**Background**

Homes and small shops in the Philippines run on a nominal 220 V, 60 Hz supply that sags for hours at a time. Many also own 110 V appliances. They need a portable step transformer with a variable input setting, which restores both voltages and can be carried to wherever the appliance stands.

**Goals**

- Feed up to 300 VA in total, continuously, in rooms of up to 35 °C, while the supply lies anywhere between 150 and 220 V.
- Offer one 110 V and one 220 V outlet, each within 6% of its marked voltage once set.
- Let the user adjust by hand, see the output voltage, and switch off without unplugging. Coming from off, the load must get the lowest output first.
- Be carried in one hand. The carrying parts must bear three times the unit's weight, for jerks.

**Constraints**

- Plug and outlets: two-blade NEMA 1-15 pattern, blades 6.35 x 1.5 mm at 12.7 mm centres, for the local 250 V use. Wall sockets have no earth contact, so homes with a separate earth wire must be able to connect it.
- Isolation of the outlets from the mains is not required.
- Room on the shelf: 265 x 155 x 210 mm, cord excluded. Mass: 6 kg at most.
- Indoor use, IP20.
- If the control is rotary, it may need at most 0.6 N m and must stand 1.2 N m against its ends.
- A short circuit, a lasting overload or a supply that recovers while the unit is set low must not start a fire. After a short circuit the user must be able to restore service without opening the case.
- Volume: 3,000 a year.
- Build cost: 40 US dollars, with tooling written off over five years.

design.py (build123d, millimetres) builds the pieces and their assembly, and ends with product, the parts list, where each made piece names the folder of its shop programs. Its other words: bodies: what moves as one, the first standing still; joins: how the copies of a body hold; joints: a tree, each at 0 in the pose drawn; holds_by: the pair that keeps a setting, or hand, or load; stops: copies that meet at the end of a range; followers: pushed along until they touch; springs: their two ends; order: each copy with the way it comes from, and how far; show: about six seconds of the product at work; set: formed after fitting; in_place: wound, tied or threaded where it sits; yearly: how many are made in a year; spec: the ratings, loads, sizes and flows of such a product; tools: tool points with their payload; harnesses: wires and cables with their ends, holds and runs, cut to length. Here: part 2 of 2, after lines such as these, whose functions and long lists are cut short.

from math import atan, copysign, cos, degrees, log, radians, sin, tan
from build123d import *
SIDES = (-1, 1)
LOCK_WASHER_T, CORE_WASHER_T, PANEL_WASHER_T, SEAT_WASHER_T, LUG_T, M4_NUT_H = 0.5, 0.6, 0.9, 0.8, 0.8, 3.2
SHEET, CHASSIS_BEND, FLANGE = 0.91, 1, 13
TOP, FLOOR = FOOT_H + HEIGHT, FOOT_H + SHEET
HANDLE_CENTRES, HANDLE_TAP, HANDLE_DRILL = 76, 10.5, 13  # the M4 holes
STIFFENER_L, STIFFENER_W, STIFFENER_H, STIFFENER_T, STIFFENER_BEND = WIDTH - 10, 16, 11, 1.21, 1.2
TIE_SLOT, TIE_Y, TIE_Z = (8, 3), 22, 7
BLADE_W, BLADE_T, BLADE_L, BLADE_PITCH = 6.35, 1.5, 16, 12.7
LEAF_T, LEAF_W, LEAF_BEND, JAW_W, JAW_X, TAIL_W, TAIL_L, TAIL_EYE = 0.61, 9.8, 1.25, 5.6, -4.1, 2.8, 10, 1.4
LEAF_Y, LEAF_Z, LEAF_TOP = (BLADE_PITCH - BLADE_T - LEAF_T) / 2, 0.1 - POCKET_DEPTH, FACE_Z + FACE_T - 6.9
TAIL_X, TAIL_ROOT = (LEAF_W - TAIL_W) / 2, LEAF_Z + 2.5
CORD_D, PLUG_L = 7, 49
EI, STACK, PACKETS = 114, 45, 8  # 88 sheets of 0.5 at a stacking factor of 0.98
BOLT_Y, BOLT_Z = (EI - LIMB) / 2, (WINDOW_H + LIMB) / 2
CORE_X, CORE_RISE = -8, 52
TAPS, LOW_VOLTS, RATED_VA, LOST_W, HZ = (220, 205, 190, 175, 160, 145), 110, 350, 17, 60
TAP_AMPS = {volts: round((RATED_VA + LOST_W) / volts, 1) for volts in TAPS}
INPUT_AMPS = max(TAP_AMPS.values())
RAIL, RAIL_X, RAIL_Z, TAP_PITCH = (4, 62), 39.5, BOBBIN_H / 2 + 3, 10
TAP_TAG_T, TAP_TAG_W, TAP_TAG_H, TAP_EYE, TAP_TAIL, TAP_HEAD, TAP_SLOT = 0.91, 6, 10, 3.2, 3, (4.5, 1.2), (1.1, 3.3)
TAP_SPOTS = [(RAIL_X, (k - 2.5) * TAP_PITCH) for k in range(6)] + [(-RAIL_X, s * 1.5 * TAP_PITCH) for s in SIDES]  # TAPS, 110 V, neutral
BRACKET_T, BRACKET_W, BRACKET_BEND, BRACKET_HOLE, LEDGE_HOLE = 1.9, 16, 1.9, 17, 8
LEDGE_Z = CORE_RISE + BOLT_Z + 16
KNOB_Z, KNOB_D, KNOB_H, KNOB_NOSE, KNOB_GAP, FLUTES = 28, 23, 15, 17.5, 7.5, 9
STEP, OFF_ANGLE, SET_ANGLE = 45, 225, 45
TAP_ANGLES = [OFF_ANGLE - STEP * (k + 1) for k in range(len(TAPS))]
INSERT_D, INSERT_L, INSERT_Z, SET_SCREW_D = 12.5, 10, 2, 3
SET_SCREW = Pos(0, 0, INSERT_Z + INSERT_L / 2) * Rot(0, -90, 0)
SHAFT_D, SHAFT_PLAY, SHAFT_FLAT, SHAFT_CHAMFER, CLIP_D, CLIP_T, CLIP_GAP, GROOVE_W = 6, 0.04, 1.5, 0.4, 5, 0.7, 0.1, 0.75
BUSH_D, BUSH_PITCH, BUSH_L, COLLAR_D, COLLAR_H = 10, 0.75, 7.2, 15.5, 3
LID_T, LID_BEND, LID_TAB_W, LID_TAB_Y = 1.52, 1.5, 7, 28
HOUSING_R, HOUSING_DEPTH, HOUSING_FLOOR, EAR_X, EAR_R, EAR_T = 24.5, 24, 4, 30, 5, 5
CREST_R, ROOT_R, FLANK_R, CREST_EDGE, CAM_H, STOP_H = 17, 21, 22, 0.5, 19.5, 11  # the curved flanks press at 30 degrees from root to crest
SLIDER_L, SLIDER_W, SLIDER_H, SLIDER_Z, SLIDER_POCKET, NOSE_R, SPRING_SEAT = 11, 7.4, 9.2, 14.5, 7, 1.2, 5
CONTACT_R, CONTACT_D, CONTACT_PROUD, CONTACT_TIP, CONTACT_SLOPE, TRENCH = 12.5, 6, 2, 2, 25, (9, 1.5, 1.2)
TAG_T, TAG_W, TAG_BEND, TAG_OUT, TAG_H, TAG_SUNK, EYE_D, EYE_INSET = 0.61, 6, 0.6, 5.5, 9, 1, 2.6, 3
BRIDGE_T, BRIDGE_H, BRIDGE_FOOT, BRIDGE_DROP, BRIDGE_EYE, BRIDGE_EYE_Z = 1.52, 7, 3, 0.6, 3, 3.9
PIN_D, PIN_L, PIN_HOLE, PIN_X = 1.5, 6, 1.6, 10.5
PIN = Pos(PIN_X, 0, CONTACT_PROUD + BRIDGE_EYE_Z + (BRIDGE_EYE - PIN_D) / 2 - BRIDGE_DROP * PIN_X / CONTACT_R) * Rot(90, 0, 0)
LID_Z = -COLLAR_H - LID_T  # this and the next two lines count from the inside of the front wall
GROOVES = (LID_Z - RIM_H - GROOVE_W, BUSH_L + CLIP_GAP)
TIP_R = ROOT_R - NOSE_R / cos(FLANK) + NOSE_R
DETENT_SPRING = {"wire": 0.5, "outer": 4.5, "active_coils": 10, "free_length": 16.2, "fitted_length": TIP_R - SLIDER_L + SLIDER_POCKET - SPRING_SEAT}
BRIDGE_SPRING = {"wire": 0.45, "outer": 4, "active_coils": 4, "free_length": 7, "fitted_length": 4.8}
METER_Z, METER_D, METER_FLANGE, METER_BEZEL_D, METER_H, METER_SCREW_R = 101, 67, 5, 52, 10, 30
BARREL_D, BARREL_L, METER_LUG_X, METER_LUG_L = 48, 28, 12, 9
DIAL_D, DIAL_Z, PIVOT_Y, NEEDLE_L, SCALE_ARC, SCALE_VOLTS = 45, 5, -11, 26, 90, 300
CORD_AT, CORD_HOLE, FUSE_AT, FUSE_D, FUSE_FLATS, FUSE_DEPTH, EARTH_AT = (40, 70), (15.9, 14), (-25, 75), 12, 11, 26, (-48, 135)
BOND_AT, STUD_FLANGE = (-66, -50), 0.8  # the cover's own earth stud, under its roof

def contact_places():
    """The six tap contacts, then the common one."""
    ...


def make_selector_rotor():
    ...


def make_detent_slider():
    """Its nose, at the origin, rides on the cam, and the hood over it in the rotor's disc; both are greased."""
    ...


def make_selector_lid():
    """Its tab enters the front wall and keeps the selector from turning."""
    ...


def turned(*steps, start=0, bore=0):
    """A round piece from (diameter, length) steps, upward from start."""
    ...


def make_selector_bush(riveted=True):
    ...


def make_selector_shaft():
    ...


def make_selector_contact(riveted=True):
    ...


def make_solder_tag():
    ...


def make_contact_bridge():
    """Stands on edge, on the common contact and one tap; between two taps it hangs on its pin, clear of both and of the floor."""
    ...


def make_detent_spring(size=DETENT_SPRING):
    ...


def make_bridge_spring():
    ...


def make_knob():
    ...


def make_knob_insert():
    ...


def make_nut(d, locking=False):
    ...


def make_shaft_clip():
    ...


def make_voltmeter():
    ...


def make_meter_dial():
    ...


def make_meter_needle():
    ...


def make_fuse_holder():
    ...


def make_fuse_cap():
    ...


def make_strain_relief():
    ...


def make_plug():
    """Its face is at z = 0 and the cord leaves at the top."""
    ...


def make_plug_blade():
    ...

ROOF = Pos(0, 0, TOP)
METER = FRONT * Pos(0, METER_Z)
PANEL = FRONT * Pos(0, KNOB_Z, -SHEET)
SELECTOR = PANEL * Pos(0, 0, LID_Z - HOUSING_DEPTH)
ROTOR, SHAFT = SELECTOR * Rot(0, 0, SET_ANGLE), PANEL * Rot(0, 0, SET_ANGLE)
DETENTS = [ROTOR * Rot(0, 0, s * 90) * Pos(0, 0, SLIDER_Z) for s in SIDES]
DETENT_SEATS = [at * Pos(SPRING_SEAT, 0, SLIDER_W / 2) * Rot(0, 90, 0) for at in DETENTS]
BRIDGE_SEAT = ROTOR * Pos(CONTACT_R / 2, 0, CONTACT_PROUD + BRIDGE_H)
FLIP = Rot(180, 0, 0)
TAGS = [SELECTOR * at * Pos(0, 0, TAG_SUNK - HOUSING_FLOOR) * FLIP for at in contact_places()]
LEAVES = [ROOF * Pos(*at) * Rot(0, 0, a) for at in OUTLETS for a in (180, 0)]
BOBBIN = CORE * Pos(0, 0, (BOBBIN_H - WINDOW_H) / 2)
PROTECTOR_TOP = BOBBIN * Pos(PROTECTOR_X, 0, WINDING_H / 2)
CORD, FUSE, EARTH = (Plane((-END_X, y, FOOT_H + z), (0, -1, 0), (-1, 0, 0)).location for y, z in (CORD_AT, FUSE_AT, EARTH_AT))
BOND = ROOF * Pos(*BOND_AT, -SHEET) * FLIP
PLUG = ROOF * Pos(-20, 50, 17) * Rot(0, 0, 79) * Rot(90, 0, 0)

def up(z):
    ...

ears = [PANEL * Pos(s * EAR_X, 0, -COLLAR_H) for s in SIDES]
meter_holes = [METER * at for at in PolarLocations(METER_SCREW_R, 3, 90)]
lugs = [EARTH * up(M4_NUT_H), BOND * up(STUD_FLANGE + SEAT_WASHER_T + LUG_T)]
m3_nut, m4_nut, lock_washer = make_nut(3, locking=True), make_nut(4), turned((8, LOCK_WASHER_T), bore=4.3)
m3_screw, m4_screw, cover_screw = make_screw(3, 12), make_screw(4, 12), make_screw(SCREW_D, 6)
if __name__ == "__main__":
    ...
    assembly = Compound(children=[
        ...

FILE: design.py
        *[SELECTOR * at * make_selector_contact() for at in contact_places()],  # Selector contact
        *[at * make_solder_tag() for at in TAGS],  # Solder tag
        ROTOR * make_selector_rotor(),  # Selector rotor-1
        BRIDGE_SEAT * up(-BRIDGE_H) * Rot(90, 0, 0) * make_contact_bridge(),  # Contact bridge-1
        BRIDGE_SEAT * make_bridge_spring(),  # Bridge spring-1
        ROTOR * PIN * up(-PIN_L / 2) * turned((PIN_D, PIN_L)),  # Bridge pin-1
        *[at * make_detent_spring() for at in DETENT_SEATS],  # Detent spring
        *[at * Pos(TIP_R, 0) * make_detent_slider() for at in DETENTS],  # Detent slider
        PANEL * up(LID_Z) * make_selector_lid(),  # Selector lid-1
        PANEL * make_selector_bush(),  # Selector bush-1
        SHAFT * make_selector_shaft(),  # Selector shaft-1
        *[SHAFT * up(z) * make_shaft_clip() for z in (GROOVES[0] + GROOVE_W - CLIP_T, GROOVES[1])],  # Shaft clip
        *[at * m3_screw for at in ears],  # Selector screw
        *[at * FLIP * up(LID_T + EAR_T) * m3_nut for at in ears],  # Selector nut
        PANEL * up(SHEET) * turned((18, PANEL_WASHER_T), bore=BUSH_D + 0.5),  # Panel washer-1
        PANEL * up(SHEET + PANEL_WASHER_T) * make_nut(BUSH_D),  # Panel nut-1
        SHAFT * up(KNOB_GAP) * make_knob(),  # Knob-1
        SHAFT * up(KNOB_GAP + INSERT_Z) * make_knob_insert(),  # Knob insert-1
        SHAFT * up(KNOB_GAP) * SET_SCREW * up(SHAFT_FLAT + 6) * turned((SET_SCREW_D, 6), start=-6),  # Set screw-1
        METER * make_voltmeter(),  # Voltmeter-1
        METER * up(DIAL_Z) * make_meter_dial(),  # Meter dial-1
        METER * Pos(0, PIVOT_Y, DIAL_Z) * Rot(0, 0, 90 + SCALE_ARC / 2) * make_meter_needle(),  # Meter needle-1
        METER * up(METER_H - 2) * turned((DIAL_D + 2, 1.5)),  # Meter glass-1
        *[at * up(METER_FLANGE) * m3_screw for at in meter_holes],  # Meter screw
        *[at * FLIP * up(SHEET) * Rot(0, 0, 30) * m3_nut for at in meter_holes],  # Meter nut
        FUSE * make_fuse_holder(),  # Fuse holder-1
        FUSE * FLIP * up(SHEET) * make_nut(FUSE_D),  # Holder nut-1
        FUSE * up(-21) * turned((5.2, 20)),  # Fuse-1
        FUSE * make_fuse_cap(),  # Fuse cap-1
        EARTH * FLIP * up(SHEET + LOCK_WASHER_T + LUG_T) * m4_screw,  # Earth stud-1
        EARTH * FLIP * up(SHEET) * lock_washer,  # Earth washer-1
        EARTH * m4_nut,  # Earth nut-1
        BOND * turned((5.5, STUD_FLANGE), (4, 8)),  # Cover earth stud-1
        BOND * up(STUD_FLANGE) * turned((9, SEAT_WASHER_T), bore=4.3),  # Seat washer-1
        *[at * lock_washer for at in lugs],  # Lug washer
        *[at * up(LOCK_WASHER_T) * m4_nut for at in lugs],  # Lug nut
        CORD * make_strain_relief(),  # Strain relief-1
        PLUG * make_plug(),  # Plug-1
        *[PLUG * Pos(s * BLADE_PITCH / 2, 0) * make_plug_blade() for s in SIDES],  # Plug blade
    ])


def spot(place, x=0, y=0, z=0):
    return list((place * Pos(x, y, z)).position)


def way(place, x=0, y=0, z=0):
    return list((place * Pos(x, y, z)).position - place.position)


def copies(name, last, first=1, step=1):
    return [f"{name}-{k}" for k in range(first, last + 1, step)]


def put(names, direction, travel=30):
    return {"put": [names] if isinstance(names, str) else names, "from": direction, "travel": travel}


def soldered(copy, at, out):
    return {"on": copy, "by": "solder", "at": at, "out": out}


def tied(copy, at, along):
    return {"tie": copy, "at": at, "along": along}


def sleeved(*via):
    return {"via": list(via), "cover": "sleeve"}


def ringed(stud, seat, out):
    return {"on": stud, "by": "ring M4", "at": spot(seat), "out": out, "row": way(seat, z=1)}


FORE, AFT, FAR, NEAR, ABOVE, BELOW = [1, 0, 0], [-1, 0, 0], [0, 1, 0], [0, -1, 0], [0, 0, 1], [0, 0, -1]
TEAL = "#0682a6 paint"
METER_UNIT = "round moving-iron panel voltmeter, 0 to 300 V AC"
HOLDER_UNIT = "panel fuse holder 5x20, 250 V 6.3 A"
PLUG_UNIT = "moulded mains plug NEMA 1-15P, 250 V 6 A"  # that standard is for 125 V; this is its Philippine 250 V twin

# Wiring: plug, fuse, thermal cut-out, selector, the chosen tap; the outlets hang on the 110 V and 220 V taps, the meter on the 220 V one
# Each wire is hooked through its tag before it is soldered.
TAP_TAGS = [BOBBIN * Pos(*at, RAIL_Z + TAP_TAG_H) for at in TAP_SPOTS]
COIL = Spline(*[(ROOF * Pos(at)).position for at in (
    (-115, 39, -84), (-134, 34, -73), (-141, 12, -33), (-121, -9, -5), (-92, -35, 6), (-49, -51, 6), (-4, -49, 4), (32, -34, 8), (52, -6, 13),
    (40, 34, 8), (-1, 51, 4), (-47, 35, 4), (-58, -1, 5), (-34, -35, 10), (19, -48, 12), (53, -24, 8), (58, 22, 5), (35, 52, 4), (-10, 62, 4),
    (-56, 44, 4), (-72, 14, 7), (-59, -24, 11), (-20, -53, 12), (24, -55, 8), (61, -31, 8), (70, 2, 9), (58, 26, 13), (38, 38, 16.5))])
HOOK_UP, EARTH_WIRE, BUNDLE_R = "0.75 mm2 ", "1.5 mm2 green-yellow", 3  # appliance wire for 105 C
LEDGES = [[CORE_X + sx * (STACK / 2 - LEDGE_HOLE), sy * (BOLT_Y - 5), FLOOR + LEDGE_Z + BRACKET_T / 2 + BUNDLE_R] for sx in SIDES for sy in SIDES]
COUPLER = {"by": "Mini-Fit 3", "at": [-34, 36, 127], "row": FAR}  # where the cover's leads part from the loom
HARNESSES = [
    {"name": "Tap leads", "after": "Panel nut-1",
     "ends": {**{f"tap{v}": {**soldered(f"Tap tag-{k + 1}", spot(TAP_TAGS[k], TAP_TAG_T / 2, 0, -EYE_INSET), FORE), "after": "Floor nut-4"} for k, v in enumerate(TAPS)},
              **{f"set{v}": soldered(f"Solder tag-{k + 1}", spot(TAGS[k], TAG_OUT, 0, TAG_H), AFT) for k, v in enumerate(TAPS)}},
     "holds": {"upper": {"at": [46, 0, 76], "along": BELOW}, "lower": {"at": [46, 0, 66], "along": BELOW}},
     "runs": [*[[f"tap{v}", length, "upper"] for v, length in zip(TAPS, (42, 36, 32, 32, 36, 42))], {"via": ["upper", 10, "lower"], "cover": "ties"},
              *[["lower", length, f"set{v}"] for v, length in zip(TAPS, (45, 30, 22, 30, 45, 55))]],
     "wires": [[f"{v}V", f"tap{v}.1", f"set{v}.1", HOOK_UP + "white", TAP_AMPS[v]] for v in TAPS]},
    {"name": "Loom", "after": "Strain relief-1",
     "ends": {"fuse": soldered("Fuse holder-1", spot(FUSE, 0, 5.1, -16), ABOVE),
              **{name: {"on": "Thermal cut-out-1", "by": "lead", "at": spot(PROTECTOR_TOP, y=2 * s), "out": ABOVE} for name, s in zip(("tripIn", "tripOut"), SIDES)},
              "tap220": soldered("Tap tag-1", spot(TAP_TAGS[0]), ABOVE),
              "tap110": soldered("Tap tag-7", spot(TAP_TAGS[6]), ABOVE),
              "neutral": soldered("Tap tag-8", spot(TAP_TAGS[7]), ABOVE),
              "common": {**soldered("Solder tag-7", spot(TAGS[6], TAG_OUT, 0, TAG_H), AFT), "after": "Panel nut-1"},
              **{name: soldered("Voltmeter-1", spot(METER, s * METER_LUG_X, 0, -BARREL_L - METER_LUG_L), AFT) for name, s in zip(("meterL", "meterN"), SIDES)},
              "socket": {**COUPLER, "out": FORE, "mates": "Outlet leads.plug"}},
     "holds": {**{f"ledge{k}": tied(f"Core bracket-{k}", LEDGES[k - 1], FORE) for k in (1, 3, 4)},
               "rear": {"at": [-46, -28, 121], "along": NEAR}, "front": {"at": [36, 25, 120], "along": FAR}},
     "runs": [sleeved("fuse", 80, "tripIn"), ["tripOut", 50, "rear"], ["tap110", 25, "rear"], ["neutral", 55, "rear"],
              sleeved("rear", 30, "ledge1", 29, "ledge3", 90, [36, -20, 124], "front", 37, "ledge4", 33, "socket"),
              ["tap220", 46, "meterL"], ["meterL", 55, "front"], ["meterN", 36, "front"], sleeved("ledge3", 145, [42, -40, 90], [42, -25, 40], "common")],
     "wires": [["L fused", "fuse.1", "tripIn.1", HOOK_UP + "brown", INPUT_AMPS], ["L protected", "tripOut.1", "common.1", HOOK_UP + "brown", INPUT_AMPS],
               ["110V", "tap110.1", "socket.1", HOOK_UP + "yellow", 3.2],
               ["N", "neutral.1", "meterN.1", HOOK_UP + "blue", 3.2], ["N", "meterN.1", "socket.2", HOOK_UP + "blue", 3.2],
               ["220V", "tap220.1", "meterL.1", HOOK_UP + "red", 1.6], ["220V", "meterL.1", "socket.3", HOOK_UP + "red", 1.6]]},
    {"name": "Outlet leads", "after": "Outlet face-2",  # their loop lets the cover rise clear of the chassis before it is unplugged
     "ends": {"plug": {**COUPLER, "out": AFT, "mates": "Loom.socket", "after": "Lug nut-2"},
              "splice": {"by": "splice", "at": [54, 2, 146], "along": FAR},
              **{name: soldered(f"Outlet contact-{k + 1}", spot(LEAVES[k], TAIL_X, LEAF_Y, TAIL_ROOT - TAIL_L), BELOW)
                 for k, name in enumerate(("out110", "back110", "back220", "out220"))}},
     "holds": {"roof": tied("Handle stiffener-2", spot(ROOF, (HANDLE_CENTRES + STIFFENER_W) / 2 + BUNDLE_R, -TIE_Y, -SHEET - TIE_Z), FAR)},
     "runs": [sleeved("plug", 215, [-66, 10, 132], [-45, -28, 138], [0, -44, 140], [38, -44, 144], "roof"),
              ["roof", 70, "out110"], ["roof", 90, "out220"], ["roof", 28, "splice"], ["splice", 55, "back110"], ["splice", 55, "back220"]],
     "wires": [["110V", "plug.1", "out110.1", HOOK_UP + "yellow", 3.2], ["220V", "plug.3", "out220.1", HOOK_UP + "red", 1.6],
               ["N", "plug.2", "splice.1", HOOK_UP + "blue", 3.2],
               ["N", "splice.1", "back110.1", HOOK_UP + "blue", 3.2], ["N", "splice.1", "back220.1", HOOK_UP + "blue", 1.6]]},
    {"name": "Mains cord", "after": "Strain relief-1",  # the bush is shut on the cord, and both go in together
     "ends": {"jacket": {"by": "strip", "at": spot(CORD, z=-11.5), "along": FORE},
              "plug": {"on": "Plug-1", "by": "mould", "at": spot(PLUG, z=PLUG_L), "out": way(PLUG, z=1)},
              "fuse": soldered("Fuse holder-1", spot(FUSE, z=-FUSE_DEPTH - 6), FORE),
              "neutral": soldered("Tap tag-8", spot(TAP_TAGS[7], -TAP_TAG_T / 2, 0, -EYE_INSET), AFT)},
     "holds": {"grip": {"by": "Strain relief-1", "at": spot(CORD, z=-1.5), "along": FORE}},
     "runs": [["jacket", 10, "grip"], {"via": ["grip", 1145, *[list(COIL @ (k / 90)) for k in range(91)], "plug"], "dressed": True},
              sleeved("jacket", 90, "fuse"), sleeved("jacket", 72, "neutral")],
     "cables": [{"kind": "2x0.75 black PVC mains cable", "d": CORD_D, "from": "plug", "to": "jacket",
                 "cores": [["L", "L", "L", "brown", INPUT_AMPS], ["N", "N", "N", "blue", INPUT_AMPS]]}],
     "wires": [["L", "jacket.L", "fuse.1", HOOK_UP + "brown", INPUT_AMPS], ["N", "jacket.N", "neutral.1", HOOK_UP + "blue", INPUT_AMPS]]},
    {"name": "Cover bond", "after": "Earth stud-1",  # long enough for the cover to rise clear; each ring goes on its stud before the lock washer
     "ends": {"chassis": ringed("Earth stud-1", EARTH * FLIP * up(SHEET + LOCK_WASHER_T), FAR),
              "cover": {**ringed("Cover earth stud-1", BOND * up(STUD_FLANGE + SEAT_WASHER_T), FAR), "after": "Seat washer-1"}},
     "runs": [["chassis", 205, "cover"]],
     "wires": [["PE", "chassis.1", "cover.1", EARTH_WIRE]]},
]

product = {
    "name": "Tap-switched autotransformer 350 W",
    "yearly": 3000,
    "pieces": {
        "Chassis": {"folder": "chassis", "material": "steel DC01", "finish": TEAL},
        "Cover": {"folder": "cover", "material": "steel DC01", "finish": TEAL},
        "Handle": {"folder": "handle", "material": "zinc", "finish": "chrome"},
        "Handle stiffener": {"folder": "handle_stiffener", "material": "steel DC01", "finish": TEAL},
        "Rating plate": {"folder": "rating_plate", "material": "aluminium 1050-H14", "finish": "#2b2d31 paint"},
        "Outlet body": {"folder": "outlet_body", "material": "PC V0", "finish": "black plastic"},
        "Outlet face": {"folder": "outlet_face", "material": "PC V0", "finish": "black plastic", "set": True},
        "Outlet contact": {"folder": "outlet_contact", "material": "phosphor bronze", "finish": "tin"},
        "Bobbin": {"folder": "bobbin", "material": "bakelite", "finish": "black plastic"},  # a thermoset, as its tags are soldered in place
        "Winding": {"folder": "winding", "material": "copper winding", "finish": "copper"},
        "Coil wrap": {"folder": "coil_wrap", "material": "insulation winding", "finish": "#d9b45a plastic"},
        "Tap tag": {"folder": "tap_tag", "material": "brass C260", "finish": "tin", "set": True},
        "E packet": {"folder": "e_packet", "material": "electrical steel M400-50A", "finish": "steel"},
        "I packet": {"folder": "i_packet", "material": "electrical steel M400-50A", "finish": "steel"},
        "Core bracket": {"folder": "core_bracket", "material": "steel DC01", "finish": "zinc steel"},
        "Selector housing": {"folder": "selector_housing", "material": "bakelite", "finish": "black plastic"},
        "Selector contact": {"folder": "selector_contact", "material": "brass C260", "finish": "silver", "set": True},
        "Solder tag": {"folder": "solder_tag", "material": "brass C260", "finish": "tin"},
        "Selector rotor": {"folder": "selector_rotor", "material": "bakelite", "finish": "#5a3220 plastic"},
        "Contact bridge": {"folder": "contact_bridge", "material": "brass C260", "finish": "silver"},
        "Bridge spring": {"folder": "bridge_spring", "material": "spring steel", "finish": "steel"},
        "Detent spring": {"folder": "detent_spring", "material": "spring steel", "finish": "steel"},
        "Detent slider": {"folder": "detent_slider", "material": "acetal (POM)", "finish": "white plastic"},
        "Selector lid": {"folder": "selector_lid", "material": "steel DC01", "finish": "zinc steel"},
        "Selector bush": {"folder": "selector_bush", "material": "brass C260", "finish": "brass", "set": True},
        "Selector shaft": {"folder": "selector_shaft", "material": "brass C360", "finish": "brass"},
        "Knob": {"folder": "knob", "material": "bakelite", "finish": "black plastic"},
        "Knob insert": {"folder": "knob_insert", "material": "brass C360", "finish": "brass"},
        "Cover screw": {"bought": "ISO7045 M4x6"},
        **{name: {"bought": "ISO7045 M4x12"} for name in ("Foot screw", "Handle screw", "Earth stud")},
        "Floor screw": {"bought": "ISO7045 M4x8"},
        **{name: {"bought": "ISO4032 M4"} for name in ("Floor nut", "Earth nut", "Lug nut")},
        "Foot nut": {"bought": "ISO10511 M4"},
        **{name: {"bought": "toothed lock washer DIN6797 M4", "material": "steel", "finish": "zinc steel", "grams": 0.14}
           for name in ("Handle washer", "Floor washer", "Earth washer", "Lug washer")},
        **{name: {"bought": "ISO7045 M3x12"} for name in ("Selector screw", "Meter screw")},
        **{name: {"bought": "ISO10511 M3"} for name in ("Selector nut", "Meter nut")},
        "Core bolt": {"bought": "ISO7045 M5x55"},
        "Core washer": {"bought": "toothed lock washer DIN6797 M5", "material": "steel", "finish": "zinc steel", "grams": 0.26},
        "Core nut": {"bought": "ISO4032 M5"},
        "Cover earth stud": {"bought": "weld stud ISO13918 PT M4x8", "material": "steel", "finish": "copper", "grams": 0.7,
                             "threads": [{"male": True, "d": 4, "pitch": 0.7, "from": [0, 0, STUD_FLANGE], "to": [0, 0, STUD_FLANGE + 8]}]},
        "Set screw": {"bought": "ISO4026 M3x6"},
        "Shaft clip": {"bought": "DIN6799 5"},
        "Seat washer": {"bought": "ISO7089 M4"},
        "Bridge pin": {"bought": "ISO2338 1.5x6"},
        "Panel nut": {"bought": "switch nut M10x0.75, 14 across flats", "material": "brass", "finish": "brass", "grams": 2,
                      "threads": [{"male": False, "d": BUSH_D, "pitch": BUSH_PITCH, "from": [0, 0, 0], "to": [0, 0, 3]}]},
        "Panel washer": {"bought": "toothed lock washer DIN6797-J M10", "material": "phosphor bronze", "finish": "brass", "grams": 1},
        "Foot": {"bought": "screw-on rubber foot 20 x 8", "material": "rubber", "finish": "black rubber", "grams": 3},
        "Voltmeter": {"bought": METER_UNIT, "material": "bakelite", "finish": "black plastic", "grams": 70},
        "Meter dial": {"bought": METER_UNIT, "material": "aluminium", "finish": "white paint", "grams": 2},
        "Meter needle": {"bought": METER_UNIT, "material": "aluminium", "finish": "black paint", "grams": 0.1},
        "Meter glass": {"bought": METER_UNIT, "material": "glass", "finish": "clear", "grams": 6},
        "Fuse holder": {"bought": HOLDER_UNIT, "material": "bakelite", "finish": "black plastic", "grams": 6,
                        "threads": [{"male": True, "d": FUSE_D, "pitch": 1, "from": [0, 0, 0], "to": [0, 0, -9]},
                                    {"male": False, "d": 8, "pitch": 1, "from": [0, 0, 3], "to": [0, 0, -4]}]},
        # cap and nut are sold with the holder
        "Fuse cap": {"bought": "screw cap of the fuse holder", "material": "bakelite", "finish": "black plastic", "grams": 2,
                     "threads": [{"male": True, "d": 8, "pitch": 1, "from": [0, 0, 3], "to": [0, 0, -3]}]},
        "Holder nut": {"bought": "panel nut M12x1", "material": "PA6", "finish": "black plastic", "grams": 1,
                       "threads": [{"male": False, "d": FUSE_D, "pitch": 1, "from": [0, 0, 0], "to": [0, 0, 3]}]},
        "Fuse": {"bought": "ceramic fuse 5x20 T3.15 A H 250 V", "material": "ceramic", "finish": "white plastic", "grams": 1},
        "Thermal cut-out": {"bought": "sleeved bimetal thermal cut-out with leads, opens at 120 C, 250 V 9 A", "material": "PET", "finish": "white plastic", "grams": 3},
        "Strain relief": {"bought": "strain-relief bush for 7 mm cord, 15.9 x 14 hole", "material": "PA6", "finish": "black plastic", "grams": 1},
        "Plug": {"bought": PLUG_UNIT, "material": "PVC", "finish": "black plastic", "grams": 16},
        "Plug blade": {"bought": PLUG_UNIT, "material": "brass", "finish": "brass", "grams": 1.1},
    },
    "bodies": {
        "case": ["Chassis-1"],
        "rotor": ["Selector shaft-1", "Selector rotor-1", "Knob-1", "Knob insert-1", "Set screw-1", "Bridge spring-1", "Bridge pin-1",
                  *copies("Shaft clip", 2), *copies("Detent spring", 2)],
        "bridge": ["Contact bridge-1"],
        "slider 1": ["Detent slider-1"],
        "slider 2": ["Detent slider-2"],
        "needle": ["Meter needle-1"],
    },
    "joins": [
        ["Rating plate-1", "Cover-1", "glue"],
        *[[body, "Cover-1", "snap"] for body in copies("Outlet body", 2)],
        *[[f"Outlet face-{k}", f"Outlet body-{k}", "stake"] for k in (1, 2)],
        *[[stiffener, "Cover-1", "weld"] for stiffener in copies("Handle stiffener", 2)],  # four spots each, before painting
        ["Cover earth stud-1", "Cover-1", "weld"],  # by capacitor discharge, before painting
        *[[name, "Winding-1", "glue"] for name in ("Bobbin-1", "Thermal cut-out-1", "Coil wrap-1")],  # varnish, dipped and baked
        ["Bobbin-1", "E packet-1", "glue"],  # the same varnish, all round the tongue
        *[[tag, "Bobbin-1", "stake"] for tag in copies("Tap tag", 8)],
        *[[tag, "Winding-1", "solder"] for tag in copies("Tap tag", 8)],  # soft solder, by iron
        *[[f"Selector contact-{k}", held, "stake"] for k in range(1, 8) for held in (f"Solder tag-{k}", "Selector housing-1")],
        *[[f"Selector contact-{k}", f"Solder tag-{k}", "solder"] for k in range(1, 8)],  # by iron, so that no current depends on the plastic's grip
        ["Bridge pin-1", "Selector rotor-1", "glue"],  # epoxy at both ends; the hole's wall takes the load
        ["Selector bush-1", "Selector lid-1", "stake"],
        ["Knob-1", "Knob insert-1", "overmould"],
        ["Set screw-1", "Knob insert-1", "glue"],  # thread locker
        ["Strain relief-1", "Chassis-1", "snap"],
        ["Meter glass-1", "Voltmeter-1", "glue"],  # comes fixed in the bought meter's bezel
    ],
    "joints": [
        {"name": "selector", "type": "hinge", "on": "case", "moves": "rotor", "at": spot(PANEL), "axis": AFT,
         "range": [SET_ANGLE - OFF_ANGLE, SET_ANGLE - TAP_ANGLES[-1]], "holds_by": ["Detent slider-1", "Selector housing-1"]},
        {"name": "wipe", "type": "hinge", "on": "rotor", "moves": "bridge", "at": spot(ROTOR, z=CONTACT_PROUD), "axis": way(ROTOR, y=1),
         "range": [s * degrees(BRIDGE_DROP / CONTACT_R) for s in SIDES]},  # it rocks on the common contact
        *[{"name": f"detent {k}", "type": "slide", "on": "rotor", "moves": f"slider {k}", "at": spot(at, z=TIP_R - SLIDER_L), "axis": way(at, z=1),
           "range": [CREST_R - TIP_R - 0.2, 0.2]} for k, at in enumerate(DETENT_SEATS, 1)],
        {"name": "reading", "type": "hinge", "on": "case", "moves": "needle", "at": spot(METER, 0, PIVOT_Y, DIAL_Z), "axis": AFT,
         "range": [0, SCALE_ARC], "holds_by": "load"},  # the meter's coil turns it against a hairspring
    ],
    "stops": [{"joint": "selector", "at": SET_ANGLE - a, "between": ["Selector rotor-1", "Selector housing-1"]} for a in (OFF_ANGLE, TAP_ANGLES[-1])],
    "followers": [
        {"joint": "wipe", "between": ["Contact bridge-1", *copies("Selector contact", 6), "Bridge pin-1"], "toward": 1},
        *[{"joint": f"detent {k}", "between": [f"Detent slider-{k}", "Selector housing-1"], "toward": 1} for k in (1, 2)],
    ],
    "springs": [
        {"copy": "Bridge spring-1", "from": ["bridge", spot(BRIDGE_SEAT)], "to": ["rotor", spot(BRIDGE_SEAT, z=BRIDGE_SPRING["fitted_length"])]},
        *[{"copy": f"Detent spring-{k}", "from": ["rotor", spot(at)], "to": [f"slider {k}", spot(at, z=DETENT_SPRING["fitted_length"])]}
          for k, at in enumerate(DETENT_SEATS, 1)],
    ],
    "order": [
        {"put": ["Chassis-1"]},
        put(copies("Foot", 4), BELOW), put(copies("Foot screw", 4), BELOW), put(copies("Foot nut", 4), ABOVE),
        put("Earth washer-1", FORE), put("Earth stud-1", FORE), put("Earth nut-1", AFT), put("Lug washer-1", AFT), put("Lug nut-1", AFT),
        put("Fuse holder-1", AFT, 40), put("Holder nut-1", FORE, 40), put("Fuse-1", AFT), put("Fuse cap-1", AFT),
        put(["Voltmeter-1", "Meter dial-1", "Meter needle-1", "Meter glass-1"], FORE, 45),
        put(copies("Meter screw", 3), FORE), put(copies("Meter nut", 3), AFT),
        {"group": "rotor", "steps": [
            {"put": ["Selector rotor-1"]}, put("Bridge spring-1", AFT), put("Contact bridge-1", AFT), put("Bridge pin-1", way(ROTOR, y=1))]},
        *[{"group": f"slider {k}", "steps": [{"put": [f"Detent slider-{k}"]}, put(f"Detent spring-{k}", way(at, x=-1))]} for k, at in enumerate(DETENTS, 1)],
        {"group": "lid", "steps": [
            {"put": ["Selector lid-1"]}, put("Selector bush-1", FORE), put("Selector shaft-1", FORE),
            put("Shaft clip-1", way(SHAFT, x=-1))]},
        {"group": "selector", "steps": [
            {"put": ["Selector housing-1"]}, put(copies("Solder tag", 7), AFT), put(copies("Selector contact", 7), FORE),
            put("@rotor", FORE), put("@slider 1", FORE), put("@slider 2", FORE),  # with plastics grease on cam and ways, none on the contacts
            put("@lid", FORE), put(copies("Selector screw", 2), FORE), put(copies("Selector nut", 2), AFT)]},
        {"put": ["@selector"], "path": [[-60, 0, 0], [0, 0, 160]]}, put("Panel washer-1", FORE), put("Panel nut-1", FORE), put("Shaft clip-2", way(SHAFT, x=-1), 15),
        {"group": "knob", "steps": [{"put": ["Knob insert-1"]}, put("Knob-1", FORE)]},  # moulded over the insert, not pushed on
        put("@knob", FORE), put("Set screw-1", way(SHAFT, x=-1), 12),
        {"group": "transformer", "steps": [
            {"put": ["Bobbin-1"]}, put(copies("Tap tag", 8), ABOVE),
            {"put": ["Winding-1"], "in_place": "wound"}, put("Thermal cut-out-1", AFT), {"put": ["Coil wrap-1"], "in_place": "wound"},
            put(copies("E packet", PACKETS, 1, 2), BELOW, 80), put(copies("E packet", PACKETS, 2, 2), ABOVE, 80),
            put(copies("I packet", PACKETS, 1, 2), ABOVE), put(copies("I packet", PACKETS, 2, 2), BELOW),
            put(copies("Core bracket", 2), AFT), put(copies("Core bracket", 4, 3), FORE),
            put(copies("Core bolt", 4), FORE, 60), put(copies("Core washer", 4), AFT), put(copies("Core nut", 4), AFT)]},
        put("@transformer", ABOVE, 160),
        put(copies("Floor screw", 4), BELOW), put(copies("Floor washer", 4), ABOVE), put(copies("Floor nut", 4), ABOVE),
        put("Strain relief-1", AFT),
        {"group": "cover", "steps": [
            {"put": ["Cover-1"]}, put(copies("Handle stiffener", 2), BELOW), put("Cover earth stud-1", BELOW),
            put("Handle-1", ABOVE), put(copies("Handle washer", 2), BELOW), put(copies("Handle screw", 2), BELOW), put("Rating plate-1", ABOVE),
            put(copies("Outlet body", 2), ABOVE), put(copies("Outlet contact", 4), ABOVE), put(copies("Outlet face", 2), ABOVE),
            put("Seat washer-1", BELOW), put("Lug washer-2", BELOW), put("Lug nut-2", BELOW)]},  # the cover stands behind the chassis, in the bond's reach
        put("@cover", ABOVE, 160),
        put(copies("Cover screw", 4), ABOVE), put(copies("Cover screw", 10, 5), NEAR), put(copies("Cover screw", 16, 11), FAR),
        put(["Plug-1", *copies("Plug blade", 2)], ABOVE),
    ],
    "harnesses": HARNESSES,
    "spec": {
        "volts": max(TAPS), "watts": RATED_VA, "amps": round(RATED_VA / LOW_VOLTS, 1), "hz": HZ, "ka": 1.5, "bil_kv": 2.5,  # amps at the 110 V outlet
        "watts_lost": LOST_W, "cooling": "AN", "ip": 20, "grams": 5450,
        "mates": [["E packet-1", f"EI core {EI}"], ["Bobbin-1", f"EI bobbin {EI}"], ["Fuse-1", "fuse 5x20"],
                  ["Plug-1", "NEMA 1-15P"], *[[face, "NEMA 1-15R"] for face in copies("Outlet face", 2)]],
        "swap": {"pull": AFT, "grip": "Fuse cap-1", "release": "screw cap", "live": False, "tools": False},
        "loads": [{"on": "Handle-1", "newtons": 210, "way": ABOVE}, {"joint": "selector", "newton_metres": 0.5}],
    },
    "show": [
        {"move": {"selector": SET_ANGLE - OFF_ANGLE}, "seconds": 1.2},
        *[{"move": {"selector": SET_ANGLE - angle, "reading": TAPS[0] * TAPS[3] / volts * SCALE_ARC / SCALE_VOLTS}, "seconds": 1.2}
          for volts, angle in zip(TAPS[:4], TAP_ANGLES)],
    ],
}
